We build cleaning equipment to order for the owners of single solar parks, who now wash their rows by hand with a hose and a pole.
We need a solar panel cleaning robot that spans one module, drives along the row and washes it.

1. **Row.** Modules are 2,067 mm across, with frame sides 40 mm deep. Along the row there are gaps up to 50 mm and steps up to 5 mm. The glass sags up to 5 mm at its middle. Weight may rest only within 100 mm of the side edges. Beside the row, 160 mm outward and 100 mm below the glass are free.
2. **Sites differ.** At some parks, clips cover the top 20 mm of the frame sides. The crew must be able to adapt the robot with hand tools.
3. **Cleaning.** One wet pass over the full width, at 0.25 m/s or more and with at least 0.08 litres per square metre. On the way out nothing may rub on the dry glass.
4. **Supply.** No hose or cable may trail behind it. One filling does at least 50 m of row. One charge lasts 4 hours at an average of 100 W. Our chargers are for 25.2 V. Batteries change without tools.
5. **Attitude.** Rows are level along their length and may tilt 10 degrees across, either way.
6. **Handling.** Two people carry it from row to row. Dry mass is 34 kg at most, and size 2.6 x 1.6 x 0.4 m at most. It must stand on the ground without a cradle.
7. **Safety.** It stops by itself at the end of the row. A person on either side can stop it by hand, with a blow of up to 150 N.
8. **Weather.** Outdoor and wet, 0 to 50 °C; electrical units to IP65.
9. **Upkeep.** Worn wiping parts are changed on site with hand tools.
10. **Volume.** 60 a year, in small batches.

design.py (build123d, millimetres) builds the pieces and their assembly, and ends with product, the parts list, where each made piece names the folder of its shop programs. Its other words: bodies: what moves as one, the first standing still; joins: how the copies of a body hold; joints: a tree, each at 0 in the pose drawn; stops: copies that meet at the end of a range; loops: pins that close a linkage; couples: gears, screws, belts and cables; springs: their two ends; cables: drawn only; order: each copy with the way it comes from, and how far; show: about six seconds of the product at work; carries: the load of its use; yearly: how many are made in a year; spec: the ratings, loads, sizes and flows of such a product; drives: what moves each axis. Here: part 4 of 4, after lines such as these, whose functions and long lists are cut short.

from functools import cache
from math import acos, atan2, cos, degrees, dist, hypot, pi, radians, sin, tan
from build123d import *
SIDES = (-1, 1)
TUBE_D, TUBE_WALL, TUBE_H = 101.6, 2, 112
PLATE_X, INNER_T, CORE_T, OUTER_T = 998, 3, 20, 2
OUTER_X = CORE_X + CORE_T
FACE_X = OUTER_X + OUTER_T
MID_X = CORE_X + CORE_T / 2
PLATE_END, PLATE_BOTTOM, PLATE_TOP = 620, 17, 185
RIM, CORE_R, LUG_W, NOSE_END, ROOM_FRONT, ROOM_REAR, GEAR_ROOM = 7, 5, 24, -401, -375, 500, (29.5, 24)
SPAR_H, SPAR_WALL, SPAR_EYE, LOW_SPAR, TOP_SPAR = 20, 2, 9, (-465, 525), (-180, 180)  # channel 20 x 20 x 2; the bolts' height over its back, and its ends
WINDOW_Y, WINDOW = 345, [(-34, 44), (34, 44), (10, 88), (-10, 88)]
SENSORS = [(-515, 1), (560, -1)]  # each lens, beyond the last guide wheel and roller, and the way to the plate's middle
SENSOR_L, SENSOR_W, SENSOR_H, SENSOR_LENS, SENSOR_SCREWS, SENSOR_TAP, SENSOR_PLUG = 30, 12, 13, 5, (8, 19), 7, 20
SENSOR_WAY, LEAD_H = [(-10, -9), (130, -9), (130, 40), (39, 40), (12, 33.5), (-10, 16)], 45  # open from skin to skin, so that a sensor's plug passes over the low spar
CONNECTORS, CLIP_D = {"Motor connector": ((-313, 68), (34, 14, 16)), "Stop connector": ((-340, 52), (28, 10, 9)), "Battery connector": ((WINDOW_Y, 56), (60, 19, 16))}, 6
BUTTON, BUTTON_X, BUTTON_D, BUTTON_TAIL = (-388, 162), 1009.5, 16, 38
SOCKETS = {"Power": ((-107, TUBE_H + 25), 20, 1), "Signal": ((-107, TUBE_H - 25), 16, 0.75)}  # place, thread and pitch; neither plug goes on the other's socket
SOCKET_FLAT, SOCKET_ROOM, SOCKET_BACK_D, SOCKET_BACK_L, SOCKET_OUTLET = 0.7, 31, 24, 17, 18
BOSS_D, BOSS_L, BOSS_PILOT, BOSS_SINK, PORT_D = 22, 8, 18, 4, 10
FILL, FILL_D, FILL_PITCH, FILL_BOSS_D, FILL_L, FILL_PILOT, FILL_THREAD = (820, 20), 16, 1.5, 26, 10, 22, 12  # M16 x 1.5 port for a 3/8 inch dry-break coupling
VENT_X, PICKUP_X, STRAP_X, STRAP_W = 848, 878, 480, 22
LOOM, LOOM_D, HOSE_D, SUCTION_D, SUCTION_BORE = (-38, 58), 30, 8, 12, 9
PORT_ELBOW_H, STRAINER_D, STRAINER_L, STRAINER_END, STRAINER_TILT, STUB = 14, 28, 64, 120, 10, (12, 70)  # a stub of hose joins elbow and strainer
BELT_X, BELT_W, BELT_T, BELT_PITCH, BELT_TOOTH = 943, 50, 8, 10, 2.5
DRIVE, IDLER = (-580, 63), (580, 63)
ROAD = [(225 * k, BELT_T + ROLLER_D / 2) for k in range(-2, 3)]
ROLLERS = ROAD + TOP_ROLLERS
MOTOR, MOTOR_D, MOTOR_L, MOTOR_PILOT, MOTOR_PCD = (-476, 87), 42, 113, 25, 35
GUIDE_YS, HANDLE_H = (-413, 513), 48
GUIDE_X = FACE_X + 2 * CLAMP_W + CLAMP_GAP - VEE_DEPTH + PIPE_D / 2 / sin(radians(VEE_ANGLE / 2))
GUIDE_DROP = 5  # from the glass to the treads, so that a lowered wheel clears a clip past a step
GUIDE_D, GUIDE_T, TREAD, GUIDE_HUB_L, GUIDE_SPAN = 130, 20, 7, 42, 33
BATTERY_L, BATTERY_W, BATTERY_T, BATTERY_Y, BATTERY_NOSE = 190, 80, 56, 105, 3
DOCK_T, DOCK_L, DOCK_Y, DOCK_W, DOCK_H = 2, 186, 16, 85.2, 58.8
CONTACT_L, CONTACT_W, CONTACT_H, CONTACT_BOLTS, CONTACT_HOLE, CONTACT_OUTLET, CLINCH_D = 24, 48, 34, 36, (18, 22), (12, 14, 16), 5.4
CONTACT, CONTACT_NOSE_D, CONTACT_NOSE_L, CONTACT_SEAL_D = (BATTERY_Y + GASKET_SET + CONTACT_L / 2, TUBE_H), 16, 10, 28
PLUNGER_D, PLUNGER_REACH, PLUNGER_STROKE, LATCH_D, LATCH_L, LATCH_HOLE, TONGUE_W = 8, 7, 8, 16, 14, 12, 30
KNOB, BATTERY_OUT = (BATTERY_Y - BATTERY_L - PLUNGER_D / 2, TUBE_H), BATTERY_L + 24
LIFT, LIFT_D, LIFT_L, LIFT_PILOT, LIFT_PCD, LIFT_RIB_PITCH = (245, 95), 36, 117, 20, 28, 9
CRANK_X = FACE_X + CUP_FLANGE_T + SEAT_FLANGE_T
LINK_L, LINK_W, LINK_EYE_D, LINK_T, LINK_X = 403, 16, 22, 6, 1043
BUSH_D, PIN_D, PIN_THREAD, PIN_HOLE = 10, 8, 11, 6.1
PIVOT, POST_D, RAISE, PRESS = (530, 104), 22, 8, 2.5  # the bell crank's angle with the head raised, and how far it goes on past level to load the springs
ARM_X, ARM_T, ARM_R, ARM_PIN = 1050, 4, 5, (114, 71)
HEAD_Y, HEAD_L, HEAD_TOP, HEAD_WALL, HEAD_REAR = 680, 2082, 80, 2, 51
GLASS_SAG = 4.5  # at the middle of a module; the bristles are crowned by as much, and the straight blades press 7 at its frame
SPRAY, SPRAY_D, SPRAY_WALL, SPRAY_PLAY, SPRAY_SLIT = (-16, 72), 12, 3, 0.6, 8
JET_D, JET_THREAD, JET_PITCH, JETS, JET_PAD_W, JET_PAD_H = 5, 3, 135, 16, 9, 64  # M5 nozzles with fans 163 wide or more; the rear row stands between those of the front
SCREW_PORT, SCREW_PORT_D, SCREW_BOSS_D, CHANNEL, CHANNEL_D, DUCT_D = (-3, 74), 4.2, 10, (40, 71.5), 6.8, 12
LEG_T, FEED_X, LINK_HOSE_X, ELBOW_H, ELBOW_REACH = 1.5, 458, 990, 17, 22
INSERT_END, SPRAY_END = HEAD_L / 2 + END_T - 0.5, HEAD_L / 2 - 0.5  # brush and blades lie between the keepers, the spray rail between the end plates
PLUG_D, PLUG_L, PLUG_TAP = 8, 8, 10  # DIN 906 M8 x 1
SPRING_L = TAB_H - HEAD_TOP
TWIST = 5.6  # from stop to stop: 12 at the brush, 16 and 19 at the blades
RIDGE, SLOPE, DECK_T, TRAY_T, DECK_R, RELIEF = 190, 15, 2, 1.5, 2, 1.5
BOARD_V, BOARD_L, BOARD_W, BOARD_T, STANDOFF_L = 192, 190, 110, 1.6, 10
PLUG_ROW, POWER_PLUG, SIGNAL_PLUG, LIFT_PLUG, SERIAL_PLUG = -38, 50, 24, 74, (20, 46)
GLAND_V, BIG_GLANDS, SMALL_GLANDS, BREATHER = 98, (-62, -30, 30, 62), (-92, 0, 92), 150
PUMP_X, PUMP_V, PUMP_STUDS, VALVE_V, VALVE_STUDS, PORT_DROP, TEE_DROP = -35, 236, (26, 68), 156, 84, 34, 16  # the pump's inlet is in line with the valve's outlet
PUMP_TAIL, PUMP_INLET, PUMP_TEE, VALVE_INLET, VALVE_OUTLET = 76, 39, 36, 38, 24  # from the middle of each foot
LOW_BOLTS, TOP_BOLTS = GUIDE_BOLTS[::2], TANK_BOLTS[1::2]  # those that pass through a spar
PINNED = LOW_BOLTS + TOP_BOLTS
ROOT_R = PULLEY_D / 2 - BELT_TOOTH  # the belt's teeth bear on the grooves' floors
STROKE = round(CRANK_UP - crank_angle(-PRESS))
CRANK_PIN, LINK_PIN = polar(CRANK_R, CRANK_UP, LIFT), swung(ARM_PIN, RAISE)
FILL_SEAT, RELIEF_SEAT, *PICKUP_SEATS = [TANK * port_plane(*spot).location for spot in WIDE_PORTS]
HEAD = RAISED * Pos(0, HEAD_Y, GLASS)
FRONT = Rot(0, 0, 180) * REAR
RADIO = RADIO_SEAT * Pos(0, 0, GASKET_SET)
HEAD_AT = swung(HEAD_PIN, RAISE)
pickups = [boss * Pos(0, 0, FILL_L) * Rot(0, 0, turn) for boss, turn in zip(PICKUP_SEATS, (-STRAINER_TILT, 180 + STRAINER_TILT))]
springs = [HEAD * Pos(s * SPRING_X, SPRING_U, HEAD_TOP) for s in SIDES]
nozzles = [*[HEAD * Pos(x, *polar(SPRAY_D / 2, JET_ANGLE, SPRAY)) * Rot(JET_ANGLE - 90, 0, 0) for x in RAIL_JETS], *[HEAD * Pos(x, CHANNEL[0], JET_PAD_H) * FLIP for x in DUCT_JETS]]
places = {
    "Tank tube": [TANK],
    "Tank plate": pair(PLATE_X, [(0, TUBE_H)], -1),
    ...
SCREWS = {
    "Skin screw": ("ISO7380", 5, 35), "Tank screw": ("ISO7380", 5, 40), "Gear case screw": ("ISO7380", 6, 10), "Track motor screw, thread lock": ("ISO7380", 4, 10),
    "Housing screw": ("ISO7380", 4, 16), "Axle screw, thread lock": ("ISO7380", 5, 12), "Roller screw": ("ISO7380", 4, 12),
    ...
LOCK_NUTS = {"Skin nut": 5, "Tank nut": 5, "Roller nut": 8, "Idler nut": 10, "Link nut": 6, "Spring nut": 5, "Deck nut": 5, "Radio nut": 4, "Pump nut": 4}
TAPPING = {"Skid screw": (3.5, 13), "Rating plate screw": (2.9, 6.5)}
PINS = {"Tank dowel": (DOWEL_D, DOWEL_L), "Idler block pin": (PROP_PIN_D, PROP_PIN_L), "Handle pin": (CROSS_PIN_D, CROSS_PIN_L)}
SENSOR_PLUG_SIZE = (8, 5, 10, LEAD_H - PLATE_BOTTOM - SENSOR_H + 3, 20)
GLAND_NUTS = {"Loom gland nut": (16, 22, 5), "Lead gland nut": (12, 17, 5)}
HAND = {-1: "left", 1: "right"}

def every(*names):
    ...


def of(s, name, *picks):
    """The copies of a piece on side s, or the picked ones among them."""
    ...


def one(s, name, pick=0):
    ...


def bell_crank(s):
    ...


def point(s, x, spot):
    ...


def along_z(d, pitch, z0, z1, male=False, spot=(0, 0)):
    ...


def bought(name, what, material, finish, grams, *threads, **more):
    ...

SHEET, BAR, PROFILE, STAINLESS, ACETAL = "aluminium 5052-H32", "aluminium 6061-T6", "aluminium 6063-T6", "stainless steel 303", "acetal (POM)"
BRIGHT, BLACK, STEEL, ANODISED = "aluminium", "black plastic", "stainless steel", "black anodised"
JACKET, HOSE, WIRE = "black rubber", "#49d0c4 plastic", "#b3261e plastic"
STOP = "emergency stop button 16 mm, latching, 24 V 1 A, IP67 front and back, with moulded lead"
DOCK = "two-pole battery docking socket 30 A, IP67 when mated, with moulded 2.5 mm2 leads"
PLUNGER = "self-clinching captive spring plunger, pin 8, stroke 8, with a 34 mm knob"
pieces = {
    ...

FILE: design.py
    **bought("Pivot bush", "flanged polymer plain bush 8 x 10 x 5.5", ACETAL, "dark grey plastic", 0.4), **bought("Link bush", "flanged polymer plain bush 8 x 10 x 7.5", ACETAL, "dark grey plastic", 0.5),
    **bought("Shoulder screw", "shoulder screw 8 x 6, M6, thread lock", "stainless steel 304", STEEL, 10, along_z(6, 1, 0, -PIN_THREAD, True)),
    **bought("Link screw", "shoulder screw 8 x 8, M6, thread lock", "stainless steel 304", STEEL, 11, along_z(6, 1, 0, -PIN_THREAD, True)),
    **bought("Battery latch", PLUNGER, "stainless steel 303", STEEL, 16), **bought("Battery knob", PLUNGER, ACETAL, "#7fae2a plastic", 32),  # its spring is inside
    **bought("Strip brush", f"strip brush, nylon bristles 0.3 x 62 in a 7 mm channel, trimmed {GLASS_SAG} longer at the middle", "PA6", "#8b939e plastic", 480),
    **bought("Spray nozzle", "flat-fan nozzle M5, 110 degrees, 0.14 l/min at 1.5 bar, with thread sealant", "stainless steel 316", STEEL, 2, along_z(JET_D, 0.8, 0, -JET_THREAD, True)),
    **bought("Rail plug", "pipe plug DIN 906 M8 x 1 with thread sealant", "stainless steel 304", STEEL, 2, along_z(PLUG_D, 1, 0, -PLUG_L, True)),
    **bought("Head elbow", "push-in swivel elbow M5 for 8 mm hose, with thread sealant", "stainless steel 316", "#e4e4e0 plastic", 12, along_z(5, 0.8, 0, -5, True)),
    **bought("Vent elbow", "breather valve elbow M10 x 1 with float and seal", ACETAL, BLACK, 6, along_z(PORT_D, 1, 0, -8, True)),
    **bought("Pickup elbow", "push-in swivel elbow M16 x 1.5 for 12 mm hose, with seal and dip hose", ACETAL, "#9a9c9a plastic", 18, along_z(FILL_D, FILL_PITCH, 0, -FILL_THREAD, True)),
    **bought("Pickup hose", "polyurethane hose 12 x 9", "TPU", HOSE, 3.5),
    **bought("Drain plug", "drain plug M10 x 1 with seal", ACETAL, BLACK, 2, along_z(PORT_D, 1, 0, -8, True)),
    **bought("Strainer", "in-line strainer 80 um with check valve, Kv 0.8, push-in sockets for 12 mm hose", "PP", "#a9a9ad plastic", 28),
    **bought("Fill coupling", "dry-break fill coupling 3/8 inch, M16 x 1.5, with seal", "stainless steel 316", STEEL, 55, along_z(FILL_D, FILL_PITCH, 0, -FILL_THREAD, True)),
    **bought("Relief valve", "pressure relief valve M16 x 1.5, opens at 0.7 bar, 25 l/min at 1 bar, with seal", ACETAL, BLACK, 18, along_z(FILL_D, FILL_PITCH, 0, -FILL_THREAD, True)),
    **bought("Loom strap", "hook-and-loop strap 22 mm", "fabric", "black fabric", 8),
    **bought("Module sensor", "optical proximity sensor 30 x 12 x 13, 24 V, NPN, IP67, with M8 connector", "PA6", BLACK, 10, along_z(8, 1, SENSOR_H + 6, SENSOR_H, True, (SENSOR_PLUG, 0)),
             *[along_z(3, 0.5, 0, SENSOR_TAP, spot=(a, 0)) for a in SENSOR_SCREWS]),
    **bought("Sensor plug", "moulded right-angle plug M8 x 1, 3 poles, keyed, IP67", "TPU", BLACK, 5, along_z(8, 1, 0, SENSOR_PLUG_SIZE[1])),
    **bought("Motor connector", "in-line connector pair, 6 poles, keyed, 5 A, IP67, with a snap-in clip", "PA6", BLACK, 12),
    **bought("Stop connector", "in-line connector pair, 2 poles, keyed, 3 A, IP67, with a snap-in clip", "PA6", BLACK, 5),
    **bought("Battery connector", "in-line connector pair, 2 poles, keyed, 14 A, IP67, with a snap-in clip", "PA6", BLACK, 16),
    **bought("Stop switch nut", "panel nut M16 x 1", "PA6", BLACK, 1, along_z(BUTTON_D, 1, 0, 3)),
    **bought("Stop switch", STOP, "PA6", BLACK, 22, along_z(BUTTON_D, 1, 0, -16, True)), **bought("Stop button", STOP, "PA6", "#f1ece0 plastic", 8),
    **{piece: entry for (name, (_, d, pitch)), amps in zip(SOCKETS.items(), (10, 3)) for piece, entry in {
        **bought(f"{name} socket", f"circular panel socket M{d} x {pitch}, 8 poles, keyed, {amps} A, IP67, with moulded leads", "PA6", BLACK, d, along_z(d, pitch, 15, -INNER_T, True)),
        **bought(f"{name} socket nut", f"panel nut M{d} x {pitch}", "PA6", BLACK, 1, along_z(d, pitch, 0, 3)),
        **bought(f"{name} plug", f"circular cable plug with M{d} x {pitch} ring, 8 poles, keyed, {amps} A, IP67", "PA6", BLACK, 1.5 * d, along_z(d, pitch, 5, 15))}.items()},
    **bought("Battery", "lithium-ion battery 25.2 V 10 Ah with protection board, fuse and thermistor, in a keyed IP67 case with recessed contacts", "ASA", BLACK, 1250),
    **bought("Battery socket", DOCK, "PA6", BLACK, 34), **bought("Battery contact", DOCK, "brass C360", "gold", 0.6),
    **bought("Water pump", "diaphragm pump 24 V 50 W, 4.5 l/min at 3 bar, IP65, with a bypass at 4 bar, a 12 mm inlet and a tee on its outlet", "PP", BLACK, 580),
    **bought("Selector valve", "twin normally closed solenoid valve 24 V 4 W, IP65, 6 mm seats, Kv 0.6, two inlets and one outlet for 12 mm hose", "PP", "#b9bcc0 plastic", 180),
    **bought("Radio", "radio modem 5 V 0.5 W in a flanged case, IP65", "ASA", "#dcd9e2 plastic", 70),
    **bought("Radio washer", "bonded sealing washer 4.2 x 9 x 1", "stainless steel 304", STEEL, 0.4),
    **bought("Pod breather", "membrane vent M12 x 1.5 with seal, IP67", "PA6", BLACK, 3, along_z(12, 1.5, 0, -8, True)),
    **bought("GPS antenna", "GPS receiver 5 V with a 25 mm patch antenna", "ceramic", "#c9b79a plastic", 14),
    **{name: {"bought": f"{kind} M{d}x{length}", "material": "stainless steel 304", "finish": STEEL} for name, (kind, d, length) in SCREWS.items()},
    **{name: {"bought": f"ISO10511 M{d}", "material": "stainless steel 304", "finish": STEEL} for name, d in LOCK_NUTS.items()},
    # The bearings are sealed on both sides; only their rings are drawn
    **{f"{name} bearing {ring}": {"bought": f"BEARING {size}-2RS", "material": "stainless steel 420", "finish": STEEL}
       for name, size in (("Drive", 6001), ("Idler", 6001), ("Roller", 608), ("Guide", 608), ("Crank", 6903)) for ring in ("inner", "outer")},
    **{name: {"bought": what, "material": "stainless steel 304", "finish": STEEL} for name, what in (
        ("Housing standoff", "STANDOFF M4x23"), ("Battery key", "STANDOFF M4x6"), ("Socket nut", "CLINCH M4"), ("Crank housing nut", "CLINCH M4"), ("Pump stud", "STUD M4x12"),
        ("Cover standoff", "STANDOFF M4x6"), ("Board standoff", "STANDOFF M3x10"),
        *[(name, f"TAPPING {d}x{length}") for name, (d, length) in TAPPING.items()], *[(name, f"ISO2338 {d}x{length}") for name, (d, length) in PINS.items()])},
    "Loom gland": {"bought": "GLAND M16"}, "Lead gland": {"bought": "GLAND M12"},
    **{name: bought(name, f"polyamide gland lock nut M{d} x 1.5", "PA6", BLACK, d / 10, along_z(d, 1.5, 0, height))[name] for name, (d, _, height) in GLAND_NUTS.items()},
}

X, Y, Z = [1, 0, 0], [0, 1, 0], [0, 0, 1]
bodies, joints, joins, couples, drives, loops = {"frame": every("Tank tube")}, [], [], [], [], []


def hinge(name, copies, where, axis=X, on="frame", **more):
    bodies[name] = copies
    joints.append({"name": name, "type": "hinge", "on": on, "moves": name, "at": where, "axis": axis, **more})


def slide(name, copies, where, axis, **more):
    hinge(name, copies, where, axis, type="slide", **more)


def fits(s, name, outer, inner=None):
    """Each pair of bearings: the outer rings are pressed in; the inner rings are pressed onto an axle that turns, and slip onto one that stands."""
    for ring, seats in (("outer", outer), ("inner", inner)):
        joins.extend([copy, seats[k // 2], "press"] for k, copy in enumerate(of(s, f"{name} bearing {ring}")) if seats)


for s, hand in HAND.items():
    track, belt = f"{hand} track", one(s, "Track belt")
    hinge(track, [one(s, n) for n in ("Drive axle", "Axle spacer", "Axle pulley", "Track pulley")] + of(s, "Drive key") + of(s, "Drive bearing inner") + of(s, "Axle cap", 0, 1) + of(s, "Axle screw, thread lock", 0, 1), point(s, PLATE_X, DRIVE))
    hinge(f"{hand} motor", [one(s, "Track motor shaft"), one(s, "Motor pulley"), one(s, "Axle cap", 3), one(s, "Axle screw, thread lock", 3)], point(s, PLATE_X, MOTOR))
    hinge(f"{hand} idler", of(s, "Rear idler") + of(s, "Idler bearing outer"), point(s, BELT_X + BELT_W / 2, IDLER))
    couples.append({"follows": f"{hand} motor", "drive": track, "between": [one(s, "Motor pulley"), one(s, "Axle pulley")], "belt": one(s, "Timing belt")})
    couples.append({"follows": f"{hand} idler", "drive": track, "between": [one(s, "Rear idler"), one(s, "Track pulley")], "belt": belt})
    for k, spot in enumerate(ROLLERS):
        hinge(f"{hand} roller {k + 1}", of(s, "Track roller", k) + of(s, "Roller bearing outer", 2 * k, 2 * k + 1), point(s, BELT_X + BELT_W / 2, spot))
        couples.append({"follows": f"{hand} roller {k + 1}", "drive": track, "between": [one(s, "Track roller", k), one(s, "Track pulley")], "belt": belt})
    for k, end in enumerate(("front", "rear")):
        hinge(f"{hand} {end} guide", of(s, "Guide wheel core", k) + of(s, "Guide wheel tread", k) + of(s, "Guide bearing outer", 2 * k, 2 * k + 1), point(s, GUIDE_X, (GUIDE_YS[k], -GUIDE_DROP - GUIDE_T / 2)), Z)
    hinge(f"{hand} lift", [one(s, n) for n in ("Lift motor shaft", "Lift crank", "Crank spacer", "Crank circlip", "Crank plug", "Link screw")] + of(s, "Crank bearing inner"), point(s, CRANK_X, LIFT), range=[-STROKE, 0])
    hinge(f"{hand} link", of(s, "Lift link") + of(s, "Link bush"), point(s, LINK_X, CRANK_PIN), on=f"{hand} lift")
    hinge(f"{hand} bell crank", [bell_crank(s), one(s, "Link screw", 1), one(s, "Link nut"), *of(s, "Pivot bush")], point(s, ARM_X, PIVOT))
    slide(f"{hand} battery knob", of(s, "Battery knob"), point(s, FACE_X + DOCK_H, KNOB), [s, 0, 0], range=[0, PLUNGER_STROKE], holds_by=[one(s, "Battery latch"), one(s, "Battery knob")])
    slide(f"{hand} battery", of(s, "Battery"), point(s, FACE_X + BATTERY_T / 2, (DOCK_Y, TUBE_H)), [0, -1, 0], range=[0, BATTERY_Y - DOCK_Y + DOCK_L / 2], comes_out=True,
          after={f"{hand} battery knob": PLUNGER_STROKE}, holds_by=[one(s, "Battery knob"), one(s, "Battery")])
    loops.append({"between": [f"{hand} link", f"{hand} bell crank"], "at": point(s, LINK_X, LINK_PIN), "axis": X})
    drives.append({"joint": track, "by": [one(s, "Track motor"), one(s, "Track motor shaft")], "rated": 5, "peak": 8, "speed": 360})
    # The controller runs both lifts in step, as the head ties them together.
    drives.append({"joint": f"{hand} lift", "by": [one(s, "Lift motor"), one(s, "Lift motor shaft")], "rated": 4, "peak": 8, "speed": 36})
    fits(s, "Drive", of(s, "Bearing housing"), of(s, "Drive axle"))
    fits(s, "Crank", of(s, "Crank housing"), of(s, "Lift crank"))
    fits(s, "Idler", of(s, "Rear idler"))
    fits(s, "Roller", of(s, "Track roller"))
    fits(s, "Guide", of(s, "Guide wheel core"))
    joins += [[one(s, "Tank plate"), "Tank tube-1", "weld"], [one(s, "Pod saddle"), "Tank tube-1", "weld"],  # TIG
              [one(s, "Housing plug"), one(s, "Drive cover"), "press"], *[[one(s, name), one(s, "Outer skin"), "snap"] for name in ("Hatch grommet", *CONNECTORS)],
              *[[copy, one(s, sheet), "press"] for name, sheet in (("Housing standoff", "Inner skin"), ("Plate spacer", "Inner skin"), ("Socket nut", "Outer skin"), ("Crank housing nut", "Outer skin"),
                                                                   ("Battery key", "Battery holder"), ("Battery latch", "Battery holder")) for copy in of(s, name)],  # clinched or swaged
              *[[pin, one(s, host), "press"] for name, host in (("Tank dowel", "Tank plate"), ("Idler block pin", "Idler block"), ("Spar pin", "Inner skin")) for pin in of(s, name)],
              *[[pin, base, "press"] for pin, base in zip(of(s, "Handle pin"), of(s, "Clamp base"))], [one(s, "Battery gasket"), one(s, "Battery socket"), "glue"],
              [one(s, "Loom strap"), "Tank tube-1", "tie"],  # closed by hook and loop
              *[[one(s, "Pickup hose"), one(s, name), "press"] for name in ("Pickup elbow", "Strainer")],  # held by their push-in collets
              [one(s, "Crank plug"), one(s, "Lift crank"), "press"], [one(s, "Crank circlip"), one(s, "Lift crank"), "snap"],
              *[[bush, host, "press"] for name, host in (("Link bush", one(s, "Lift link")), ("Pivot bush", bell_crank(s))) for bush in of(s, name)]]
joins += [*[[boss, "Tank tube-1", "weld"] for boss in every("Tank boss", "Fill boss")],
          *[[copy, "Front deck-1", "press"] for copy in every("Cover standoff", "Board standoff", "Pump stud")],  # self-clinching
          ["GPS antenna-1", "Pod cover-1", "glue"]]
hinge("head", every("Head holder", "Spray rail", "Rail plug", "Strip brush", "Squeegee", "Left head end", "Right head end", "Head end screw", "Channel screw", "Head elbow",
                    "Spray nozzle", "Insert keeper", "Keeper screw", "Spring sleeve", "Spring screw", "Spring nut") + [one(s, "Shoulder screw", 1) for s in SIDES], point(-1, ARM_X, HEAD_AT), on="left bell crank", range=[0, TWIST])
loops.append({"between": ["head", "right bell crank"], "at": point(1, ARM_X, HEAD_AT), "axis": X})


def step(copies, way, travel=60):
    return {"put": copies if isinstance(copies, list) else [copies], "from": list(way), "travel": travel}


def laid(copies, how):
    return {"put": copies, "in_place": how}


def group(name, first, *steps):
    return {"group": name, "steps": [{"put": first}, *steps]}


def rings(s, name, k):
    return of(s, f"{name} bearing inner", k) + of(s, f"{name} bearing outer", k)


def axis_of(place, way=1):
    return list(Plane(place).z_dir * way)


def seated(name, way=1, travel=30, s=0):
    """One step for each copy, each along its own z."""
    return [step(copy, axis_of(place, way), travel) for copy, place in zip(every(name), places[name]) if not s or copy in of(s, name)]

def track_unit(s):
    out, inward, hand = [s, 0, 0], [-s, 0, 0], HAND[s]
    down, rollers = [0, 0, -1], range(len(ROLLERS))
    low, top, road = range(len(LOW_BOLTS)), range(len(LOW_BOLTS), len(PINNED)), range(len(PINNED), len(PINNED + ROAD))
    return [
        group(f"{hand} nose core", of(s, "Nose core"), step(of(s, "Gear case screw"), [0, -1, 0])),
        group(f"{hand} stop", of(s, "Stop bracket"), step(of(s, "Stop switch") + of(s, "Stop button"), Z), step(of(s, "Stop switch nut"), down)),
        group(f"{hand} skid", of(s, "Skid strip"), step(of(s, "Module sensor"), Z), step(of(s, "Sensor screw"), down), step(of(s, "Sensor plug"), Z)),
        group(f"{hand} idler block", of(s, "Idler block"), step(of(s, "Idler block pin"), out)),
        group(f"{hand} battery socket", of(s, "Battery socket") + of(s, "Battery contact"), step(of(s, "Battery gasket"), [0, -1, 0])),
        group(f"{hand} battery holder", of(s, "Battery holder"), step(of(s, "Battery key"), out), step(of(s, "Battery latch") + of(s, "Battery knob"), out)),
        group(f"{hand} outer skin", of(s, "Outer skin"), *[step(of(s, name), inward) for name in ("Socket nut", "Crank housing nut", *CONNECTORS)]),
        group(f"{hand} lift motor", of(s, "Motor cup"), step(of(s, "Lift motor") + of(s, "Lift motor shaft"), inward), step(of(s, "Lift motor screw, thread lock"), out)),
        group(f"{hand} crank", of(s, "Crank housing"), step(rings(s, "Crank", 0), inward), step(of(s, "Crank spacer"), out), step(rings(s, "Crank", 1), out), step(of(s, "Lift crank"), out),
              step(of(s, "Crank circlip"), inward), step(of(s, "Crank plug"), out)),
        group(f"{hand} drive axle", of(s, "Bearing housing"), step(rings(s, "Drive", 0), inward), step(of(s, "Axle spacer"), out), step(rings(s, "Drive", 1), out), step(of(s, "Drive axle"), out, 100),
              step(of(s, "Drive key"), Y, 20)),
        group(f"{hand} drive cover", of(s, "Drive cover"), step(of(s, "Housing plug"), out)),
        *[group(f"{hand} clamp {k + 1}", of(s, "Clamp base", k), step(of(s, "Handle pin", k), out)) for k in range(2)],
        *[group(f"{hand} roller {k + 1}", of(s, "Track roller", k), step(rings(s, "Roller", 2 * k), inward), step(rings(s, "Roller", 2 * k + 1), out)) for k in rollers],
        group(f"{hand} idler", of(s, "Rear idler"), step(rings(s, "Idler", 0), inward), step(rings(s, "Idler", 1), out)),
        *[group(f"{hand} guide {k + 1}", of(s, "Guide wheel core", k) + of(s, "Guide wheel tread", k), step(rings(s, "Guide", 2 * k), Z), step(of(s, "Wheel spacer", k), down),
                step(rings(s, "Guide", 2 * k + 1), down), step(of(s, "Guide stem", k), Z), step(of(s, "Wheel screw", k), down)) for k in range(2)],
        group(f"{hand} track unit", of(s, "Inner skin"), step(of(s, "Housing standoff"), inward), step(of(s, "Plate spacer"), out),
              step(f"@{hand} drive axle", inward), step(of(s, "Housing screw"), inward), step(of(s, "Axle pulley"), out), step(of(s, "Axle cap", 0), out), step(of(s, "Axle screw, thread lock", 0), out),
              step(of(s, "Track motor") + of(s, "Track motor shaft"), inward), step(of(s, "Track motor screw, thread lock"), out), step(of(s, "Motor pulley"), out),
              step(of(s, "Axle cap", 3), out), step(of(s, "Axle screw, thread lock", 3), out),
              laid(of(s, "Timing belt"), "wound"),  # an endless belt, laid round both pulleys with the motor slid in, and tensioned while the plate is open
              *[move for name in SOCKETS for move in (step(of(s, f"{name} socket"), out), step(of(s, f"{name} socket nut"), inward))],
              step(of(s, "Low spar") + of(s, "Top spar"), out), step(of(s, "Spar spacer", *low, *road), Z, 20), step(of(s, "Spar spacer", *top), down, 20), step(of(s, "Spar pin"), out),
              step(of(s, "Roller axle"), inward), step(of(s, "Roller spacer"), out), step(f"@{hand} idler block", out), step(f"@{hand} nose core", out), step(of(s, "Plate core"), out),
              step(f"@{hand} outer skin", out), step(of(s, "Roller nut"), out), step(f"@{hand} stop", Z), step(of(s, "Skin screw"), inward), step(of(s, "Skin nut"), out),
              step(f"@{hand} drive cover", out), step(of(s, "Drive cover screw"), out), step(f"@{hand} lift motor", out, 170), step(f"@{hand} crank", out), step(of(s, "Crank housing screw"), out),
              step(of(s, "Hatch grommet"), out, 20), step(f"@{hand} battery socket", out), step(of(s, "Socket screw"), out), step(f"@{hand} skid", down), step(of(s, "Skid screw"), down),
              step(of(s, "Idler axle"), inward), step(of(s, "Jack washer"), Y), step(of(s, "Jack screw, thread lock"), Y),
              step(of(s, "Idler washer"), out), step(of(s, "Idler nut"), out), step(of(s, "Pivot post"), out), step(of(s, "Post screw"), inward),
              *[step(f"@{hand} clamp {k + 1}", out) for k in range(2)], step(of(s, "Clamp base screw"), inward), step(of(s, "Handle"), out), step(of(s, "Clamp cap"), out), step(of(s, "Clamp screw"), out),
              *[step(f"@{hand} guide {k + 1}", out, 120) for k in range(2)], step(of(s, "Stem screw"), out),
              *[step(f"@{hand} roller {k + 1}", inward, 80) for k in rollers], step(f"@{hand} idler", inward, 80), step(of(s, "Track pulley"), inward, 80),
              step(of(s, "Axle cap", 1, 2), inward), step(of(s, "Axle screw, thread lock", 1, 2), inward), laid(of(s, "Track belt"), "wound"),  # laid round the wheels and pinned
              step(of(s, "Roller cap"), inward), step(of(s, "Track rail"), inward), step(of(s, "Roller screw"), inward)),
        step(f"@{hand} track unit", out, 200), step(of(s, "Tank screw"), inward), step(f"@{hand} battery holder", out), step(of(s, "Tank nut"), out),
    ]


def lift_arm(s):
    out, inward, hand = [s, 0, 0], [-s, 0, 0], HAND[s]
    return [
        group(f"{hand} bell crank", [bell_crank(s)], step(of(s, "Pivot bush"), inward, 20)),
        group(f"{hand} link", of(s, "Lift link"), step(of(s, "Link bush", 0), inward, 20), step(of(s, "Link bush", 1), out, 20)),
        step(f"@{hand} bell crank", Z, 150), step(of(s, "Shoulder screw", 0), out, 20), step(f"@{hand} link", Z, 150), step(of(s, "Link screw", 0), out, 25), step(of(s, "Link screw", 1), inward, 25),
        step(of(s, "Link nut"), out, 20),
    ]


DECK_UP, DECK_DOWN, HEAD_UP, HEAD_DOWN = axis_of(FRONT), axis_of(FRONT, -1), axis_of(HEAD), axis_of(HEAD, -1)
HEAD_BACK = list(Plane(HEAD).y_dir)
order = [
    {"put": every("Tank tube")}, *seated("Tank boss"), *seated("Fill boss"), step(every("Pod saddle"), Z, 100), *[step(of(s, "Tank plate"), [s, 0, 0]) for s in SIDES],
    *seated("Tank dowel"), *seated("Vent elbow"), *seated("Pickup elbow"), *seated("Drain plug"), *seated("Fill coupling"), *seated("Relief valve"),
    *track_unit(-1), *track_unit(1),
    group("cover", every("Pod cover"), *seated("Cover frame", 1, 120), *seated("GPS antenna", -1, 100), *seated("Radio gasket"), *seated("Radio"), *seated("Radio washer"), *seated("Radio screw"), *seated("Radio nut", 1, 15)),
    group("front deck", every("Front deck"), step(every("Cover standoff", "Board standoff"), DECK_DOWN), step(every("Pump stud"), DECK_UP), *seated("Rating plate"), *seated("Rating plate screw"),
          step(every("Loom gland", "Lead gland", "Pod breather"), DECK_DOWN), step(every("Loom gland nut", "Lead gland nut"), DECK_UP),
          step(every("Water pump", "Selector valve"), DECK_DOWN), step(every("Pump nut"), DECK_DOWN), step(every("Control board"), DECK_UP), step(every("Board screw"), DECK_UP),
          step(every("Pod gasket"), DECK_UP), step("@cover", DECK_UP), step(every("Cover screw"), DECK_UP)),
    step("@front deck", Z, 150), step(every("Rear tray"), Z, 150), *[move for s in SIDES for move in (step(of(s, "Deck screw"), [s, 0, 0]), step(of(s, "Deck nut"), [-s, 0, 0], 30))],
    *lift_arm(-1), *lift_arm(1),
    group("spray rail", every("Spray rail"), *seated("Rail plug")),
    group("head", every("Head holder"), step("@spray rail", X, HEAD_L + 10),
          *[step(every("Spray nozzle")[k:k + JETS], axis_of(nozzles[k]), 70) for k in (0, JETS)],
          step(every("Left head end"), [-1, 0, 0]), step(every("Right head end"), X), *seated("Head end screw"), *seated("Channel screw"), step(every("Head elbow"), HEAD_UP)),
    step("@head", HEAD_BACK, 250), *[step(of(s, "Shoulder screw", 1), [s, 0, 0], 20) for s in SIDES],
    *[move for s in SIDES for move in (group(f"{HAND[s]} spring", of(s, "Spring sleeve"), step(of(s, "Head spring"), HEAD_UP)), step(f"@{HAND[s]} spring", HEAD_BACK))],
    step(every("Spring screw"), HEAD_DOWN, 120), step(every("Spring nut"), HEAD_UP),
    # The wear parts go in last, and come out the same way on the finished robot.
    step(every("Strip brush", "Squeegee"), X, 2 * INSERT_END + 20), *[step(of(s, name), [s, 0, 0]) for s in SIDES for name in ("Insert keeper", "Keeper screw")],
    *[move for name in (*SOCKETS, "Lift") for move in seated(f"{name} plug", 1, 80)], *seated("Pickup hose"), *seated("Strainer"), laid(every("Loom strap"), "tied"),
    *[{"put": of(s, "Battery"), "aside": {one(s, "Battery knob"): [s * PLUNGER_STROKE, 0, 0]}, "path": [[0, -BATTERY_OUT, 0], [s * 100, 0, 0]]} for s in SIDES],
]


def run(d, finish, *stops):
    """A cable through places on the frame, or through (body, place) pairs."""
    stops = [stop if isinstance(stop[0], str) else ("frame", stop) for stop in stops]
    spots = [Vector(*p) for _, p in stops]
    legs = [(b - a).normalized() for a, b in zip(spots, spots[1:])]
    ways = [legs[0], *[(a + b).normalized() for a, b in zip(legs, legs[1:])], legs[-1]]
    return {"d": d, "finish": finish, "through": [[body, list(p), list(way)] for (body, _), p, way in zip(stops, spots, ways)]}


def in_pod(x, v, z):
    return list((FRONT * Pos(-x, v, z)).position)


BOARD_TOP = STANDOFF_L - DECK_T + BOARD_T


def into_plug(x):
    """The arch from the glands down into a plug of the board's rear row."""
    return [in_pod(x, BOARD_V + PLUG_ROW - back, BOARD_TOP + up) for back, up in ((26, 37), (2, 21), (0, 4))]


def outlet(place, reach, height):
    return [list((place * Pos(reach + more, 0, height)).position) for more in (0, 12)]


# Supply: two 25.2 V packs, each through its socket, its connector and the power cable (8 x 1.0 mm2) and a diode to the board's 15 A fuse; 10.6 A at the drives' peak.
# Stop loop: both stop buttons in series, through the power cables. It feeds the stop relay's coil and the drive rail's 2 W precharge resistor (0.85 W into a short), and the controller reads it.
#   As a second channel, a gate puts all four bridges to sleep when the loop opens. The relay closes only on a charged rail, and a rail that stays up shows a welded contact.
# Drive rail: 25.2 V behind the stop relay.
#   Track motors, 3.5 A peak each: a DRV8874 bridge each, through the power cable and the motor's connector; encoders through the signal cable.
#   Lift motors, 0.56 A peak each: a DRV8874 bridge each, through the lift lead, which also carries the angle encoder. That limit guards gearhead and link when the head is blocked.
#   Pump, 2.1 A behind a 3 A fuse, and the valve's two coils, 0.2 A each behind a 0.5 A fuse: a low-side MOSFET each, through the pump lead (6 x 0.5 mm2). A shunt shows the pump running dry.
# Sensor rail: 25.2 V ahead of the relay, behind a 0.75 A fuse, 0.1 A to the four module sensors through the signal cables.
# Logic rail: 5 V 0.6 A from a converter on the board, for controller, encoders, radio, GPS and the tilt sensor that picks the tank's low end. There are no brakes and no fans.
# Water: 31 nozzles take 4.3 l/min at 1.5 bar. The pump adds 0.5 bar for each row's hose and elbow, and 0.4 for the suction line, strainer and valve.
cables = []
for s in SIDES:
    p = lambda x, y, h: point(s, x, (y, h))
    loom = lambda dy, dh: [p(x, LOOM[0] + dy, LOOM[1] + dh) for x in (230, STRAP_X, 650)]
    gland = lambda x: [in_pod(s * x, GLAND_V, z) for z in (8, -22, -34)]
    inner = lambda y, h: p(MID_X, y, h)
    power, signal = [spot for spot, _, _ in SOCKETS.values()]
    terminal = lambda socket, way, dh=0: [inner(socket[0] + way * (SOCKET_OUTLET + more), socket[1] + dh) for more in (14, 0)]
    ends = lambda name, way, dh=0: [p(OUTER_X - t / 2, y + way * (length / 2 + more), h + dh) for (y, h), (length, _, t) in [CONNECTORS[name]] for more in (0, 8)]
    from_sensor = lambda y, way: [inner(y + way * (SENSOR_PLUG + more), LEAD_H) for more in (0, 40, 70)]
    over_spar = PLATE_BOTTOM + SPAR_H + 4
    cables += [
        run(LOOM_D, JACKET, *loom(0, 0), p(690, LOOM[0] - 2, LOOM[1] + 1)),
        run(9, JACKET, *gland(BIG_GLANDS[3]), p(88, -80, 96), p(150, -58, 64), *loom(-7, 4), p(735, -90, 78), p(830, -106, 124), p(900, *power), p(PLATE_X - 68, *power)),
        run(8, JACKET, *gland(BIG_GLANDS[2]), p(52, -76, 88), p(120, -50, 54), *loom(-3, -7), p(760, -66, 52), p(840, -96, 70), p(900, *signal), p(PLATE_X - 68, *signal)),
        run(5, "#c9a227 plastic", *gland(SMALL_GLANDS[2]), p(112, -78, 104), p(165, -48, 70), *loom(8, -3), p(740, -12, 52), p(785, 70, 62), p(806, 200, 88), p(832, *LIFT), *[p(PLATE_X - LIFT_L - back, *LIFT) for back in (31, 8)]),
        run(SUCTION_D, HOSE, *[in_pod(s * (VALVE_INLET + more), VALVE_V, -DECK_T - PORT_DROP) for more in (0, 20)], p(124, -108, 92), p(185, -58, 68), *loom(4, 5), p(700, -54, 72),
            *outlet(pickups[s > 0], STRAINER_END, PORT_ELBOW_H)[::-1]),
        run(SUCTION_BORE, HOSE, p(PICKUP_X, -TUBE_D / 2, TUBE_H), p(PICKUP_X, -38, TUBE_H), p(PICKUP_X + 8, -12, 98), p(PICKUP_X + 40, 0, 73), p(PICKUP_X + 90, 0, 69)),
        run(5, "#d8d8d2 plastic", p(892, MOTOR[0], MOTOR[1] - MOTOR_D / 2), p(893, MOTOR[0] + 3, 52), p(906, -445, 36), p(930, -402, 52), p(975, -364, 66), p(PLATE_X + 2, -353, 68),
            *ends("Motor connector", -1)[::-1]),
        run(4, "#d8d8d2 plastic", *ends("Motor connector", 1, 3), inner(-262, 88), inner(-225, 116), inner(-175, 131), *terminal(power, -1, -3)),
        run(3, "#d8d8d2 plastic", *ends("Motor connector", 1, -3), inner(-255, 76), inner(-200, 89), *terminal(signal, -1, 3)),
        run(4, JACKET, *from_sensor(*SENSORS[0]), inner(NOSE_END, LEAD_H), inner(-WINDOW_Y, over_spar), inner(-280, 44), inner(-235, 62), inner(-190, 80), *terminal(signal, -1, -3)),
        run(4, JACKET, *from_sensor(*SENSORS[1]), inner(400, over_spar), inner(305, over_spar), inner(LIFT[0], 52), inner(168, 72), inner(60, 84), *terminal(signal, 1)),
        run(3, WIRE, *[p(BUTTON_X, BUTTON[0], h) for h in (BUTTON[1] - BUTTON_TAIL, 100)], inner(BUTTON[0], 70), inner(-378, 55), *ends("Stop connector", -1)[::-1]),
        run(3, WIRE, *ends("Stop connector", 1), inner(-285, 54), inner(-250, 84), inner(-222, 124), inner(-180, 139), *terminal(power, -1, 3)),
        *[lead for colour, dh in ((WIRE, 2), (JACKET, -2)) for lead in (
            run(3, colour, *[inner(CONTACT[0] + CONTACT_OUTLET[0] / 2 + more, TUBE_H + dh) for more in (0, 15)], inner(190, 84 + dh), inner(LIFT[0], 64 + dh), *ends("Battery connector", -1, dh)[::-1]),
            run(3, colour, *ends("Battery connector", 1, dh), inner(402 - dh, 66), inner(402 - dh, 92), inner(370, 106 - dh), inner(LIFT[0], 126 - dh), inner(CONTACT[0], 142 - dh), *terminal(power, 1, -dh)))],
        *[run(4, WIRE, in_pod(s * x, GLAND_V, 8), in_pod(s * x, GLAND_V + 2, 24), *into_plug(s * to))
          for x, to in ((BIG_GLANDS[3], POWER_PLUG), (BIG_GLANDS[2], SIGNAL_PLUG), (SMALL_GLANDS[2], LIFT_PLUG))],
    ]
    slack = ([p(130, 235, 76), p(150, 320, 60), p(195, 420, 40), p(258, 510, 36), p(352, 612, 78)] if s < 0 else
             [p(160, 180, 100), p(186, 224, 86), p(215, 275, 100), p(248, 330, 112), p(276, 410, 107), p(320, 495, 103), p(385, 590, 110)])
    from_pump = [(s * x, PUMP_V - PUMP_TEE - back, -DECK_T - TEE_DROP) for x, back in ((14, 0), (40, 0), (92, 18))]
    cables.append(run(HOSE_D, HOSE, *[in_pod(*q) for q in from_pump], in_pod(s * 116, 130, -16), p(112, -30, 166), p(112, 0, 172), p(118, 90, 142),
                      *slack, *[("head", q) for q in outlet(places["Head elbow"][s > 0], ELBOW_REACH, ELBOW_H)[::-1]]))
link_hose = [outlet(place, ELBOW_REACH, ELBOW_H) for place in places["Head elbow"][2:]]
cables += [
    run(HOSE_D, HOSE, *[("head", q) for q in (*link_hose[0], list((HEAD * Pos(LINK_HOSE_X - 60, (CHANNEL[0] + SPRAY[0]) / 2, HEAD_TOP + ELBOW_H)).position), *link_hose[1][::-1])]),
    run(SUCTION_D, HOSE, *[in_pod(0, v, -DECK_T - PORT_DROP) for v in (VALVE_V + VALVE_OUTLET, PUMP_V - PUMP_INLET)]),
    run(6.5, WIRE, *into_plug(0)[::-1], in_pod(0, GLAND_V + 2, 24), *[in_pod(0, GLAND_V, z) for z in (8, -20, -32)], in_pod(-20, GLAND_V + 22, -54), in_pod(-90, 170, -54), in_pod(-140, 200, -38),
        in_pod(-142, PUMP_V - 8, -29), *[in_pod(PUMP_X - PUMP_TAIL - more, PUMP_V, -27) for more in (10, 0)]),
    run(3, WIRE, in_pod(0, GLAND_V, -24), in_pod(0, GLAND_V + 2, -32), in_pod(0, GLAND_V + 25, -32), in_pod(0, VALVE_V - 12, -18)),
    run(3, JACKET, list(RADIO.position), list((RADIO * Pos(0, 0, -12)).position), in_pod(-8, 262, 38), *[in_pod(-SERIAL_PLUG[0], BOARD_V + SERIAL_PLUG[1], BOARD_TOP + up) for up in (16, 4)]),
    run(3, JACKET, *[list((places["GPS antenna"][0] * Pos(0, 0, z)).position) for z in (-7, -20)], *[in_pod(SERIAL_PLUG[0], BOARD_V + SERIAL_PLUG[1], BOARD_TOP + up) for up in (20, 4)]),
]


def driven(angle):
    """Both tracks turned by angle, with the guide wheels rolling along the module's edges."""
    guide = round(angle * 2 * (ROOT_R + BELT_T) / GUIDE_D)
    return {f"{hand} {joint}": angle if joint == "track" else -s * guide for s, hand in HAND.items() for joint in ("track", "front guide", "rear guide")}


product = {
    "name": "Solar panel cleaning robot",
    "yearly": 60,
    "pieces": pieces,
    "bodies": bodies,
    "joins": joins,
    "joints": joints,
    "loops": loops,
    "couples": couples,
    "drives": drives,
    "stops": [{"joint": "head", "at": 0, "between": ["Spring nut-1", "Left bell crank-1"]}, {"joint": "head", "at": TWIST, "between": ["Spring sleeve-1", "Left bell crank-1"]}],
    "springs": [{"copy": one(s, "Head spring"), "from": ["head", list(place.position)], "to": [f"{HAND[s]} bell crank", list((place * Pos(0, 0, SPRING_L)).position)]} for s, place in zip(SIDES, springs)],
    "cables": cables,
    "order": order,
    "show": [
        {"move": driven(-360), "seconds": 1.2, "steady": True},
        {"move": {"left lift": -STROKE, "head": TWIST / 2}, "seconds": 1.2},
        {"move": driven(540), "seconds": 2.4, "steady": True},
        {"move": {"left lift": 0, "head": 0}, "seconds": 1.2},
    ],
    "carries": [{"on": ["Tank tube-1"], "newtons": 145}],  # a full tank
    # The pod, motors, pump, valve, sensors and packs are sealed. The end plates are open and drained, and each lead in them is moulded into an IP67 plug.
    "spec": {"grams": 34000, "volts": 25.2, "watts": 100, "ip": 65, "run_hours": 4, "use": "outdoor, wet", "celsius": [0, 50],
             "flows": [{"of": "water", "bar": 1, "in": list((FILL_SEAT * Pos(0, 0, FILL_L + 28)).position), "out": outlet(pickups[1], STRAINER_END - 4, PORT_ELBOW_H)[0], "bore": 5}]},
}
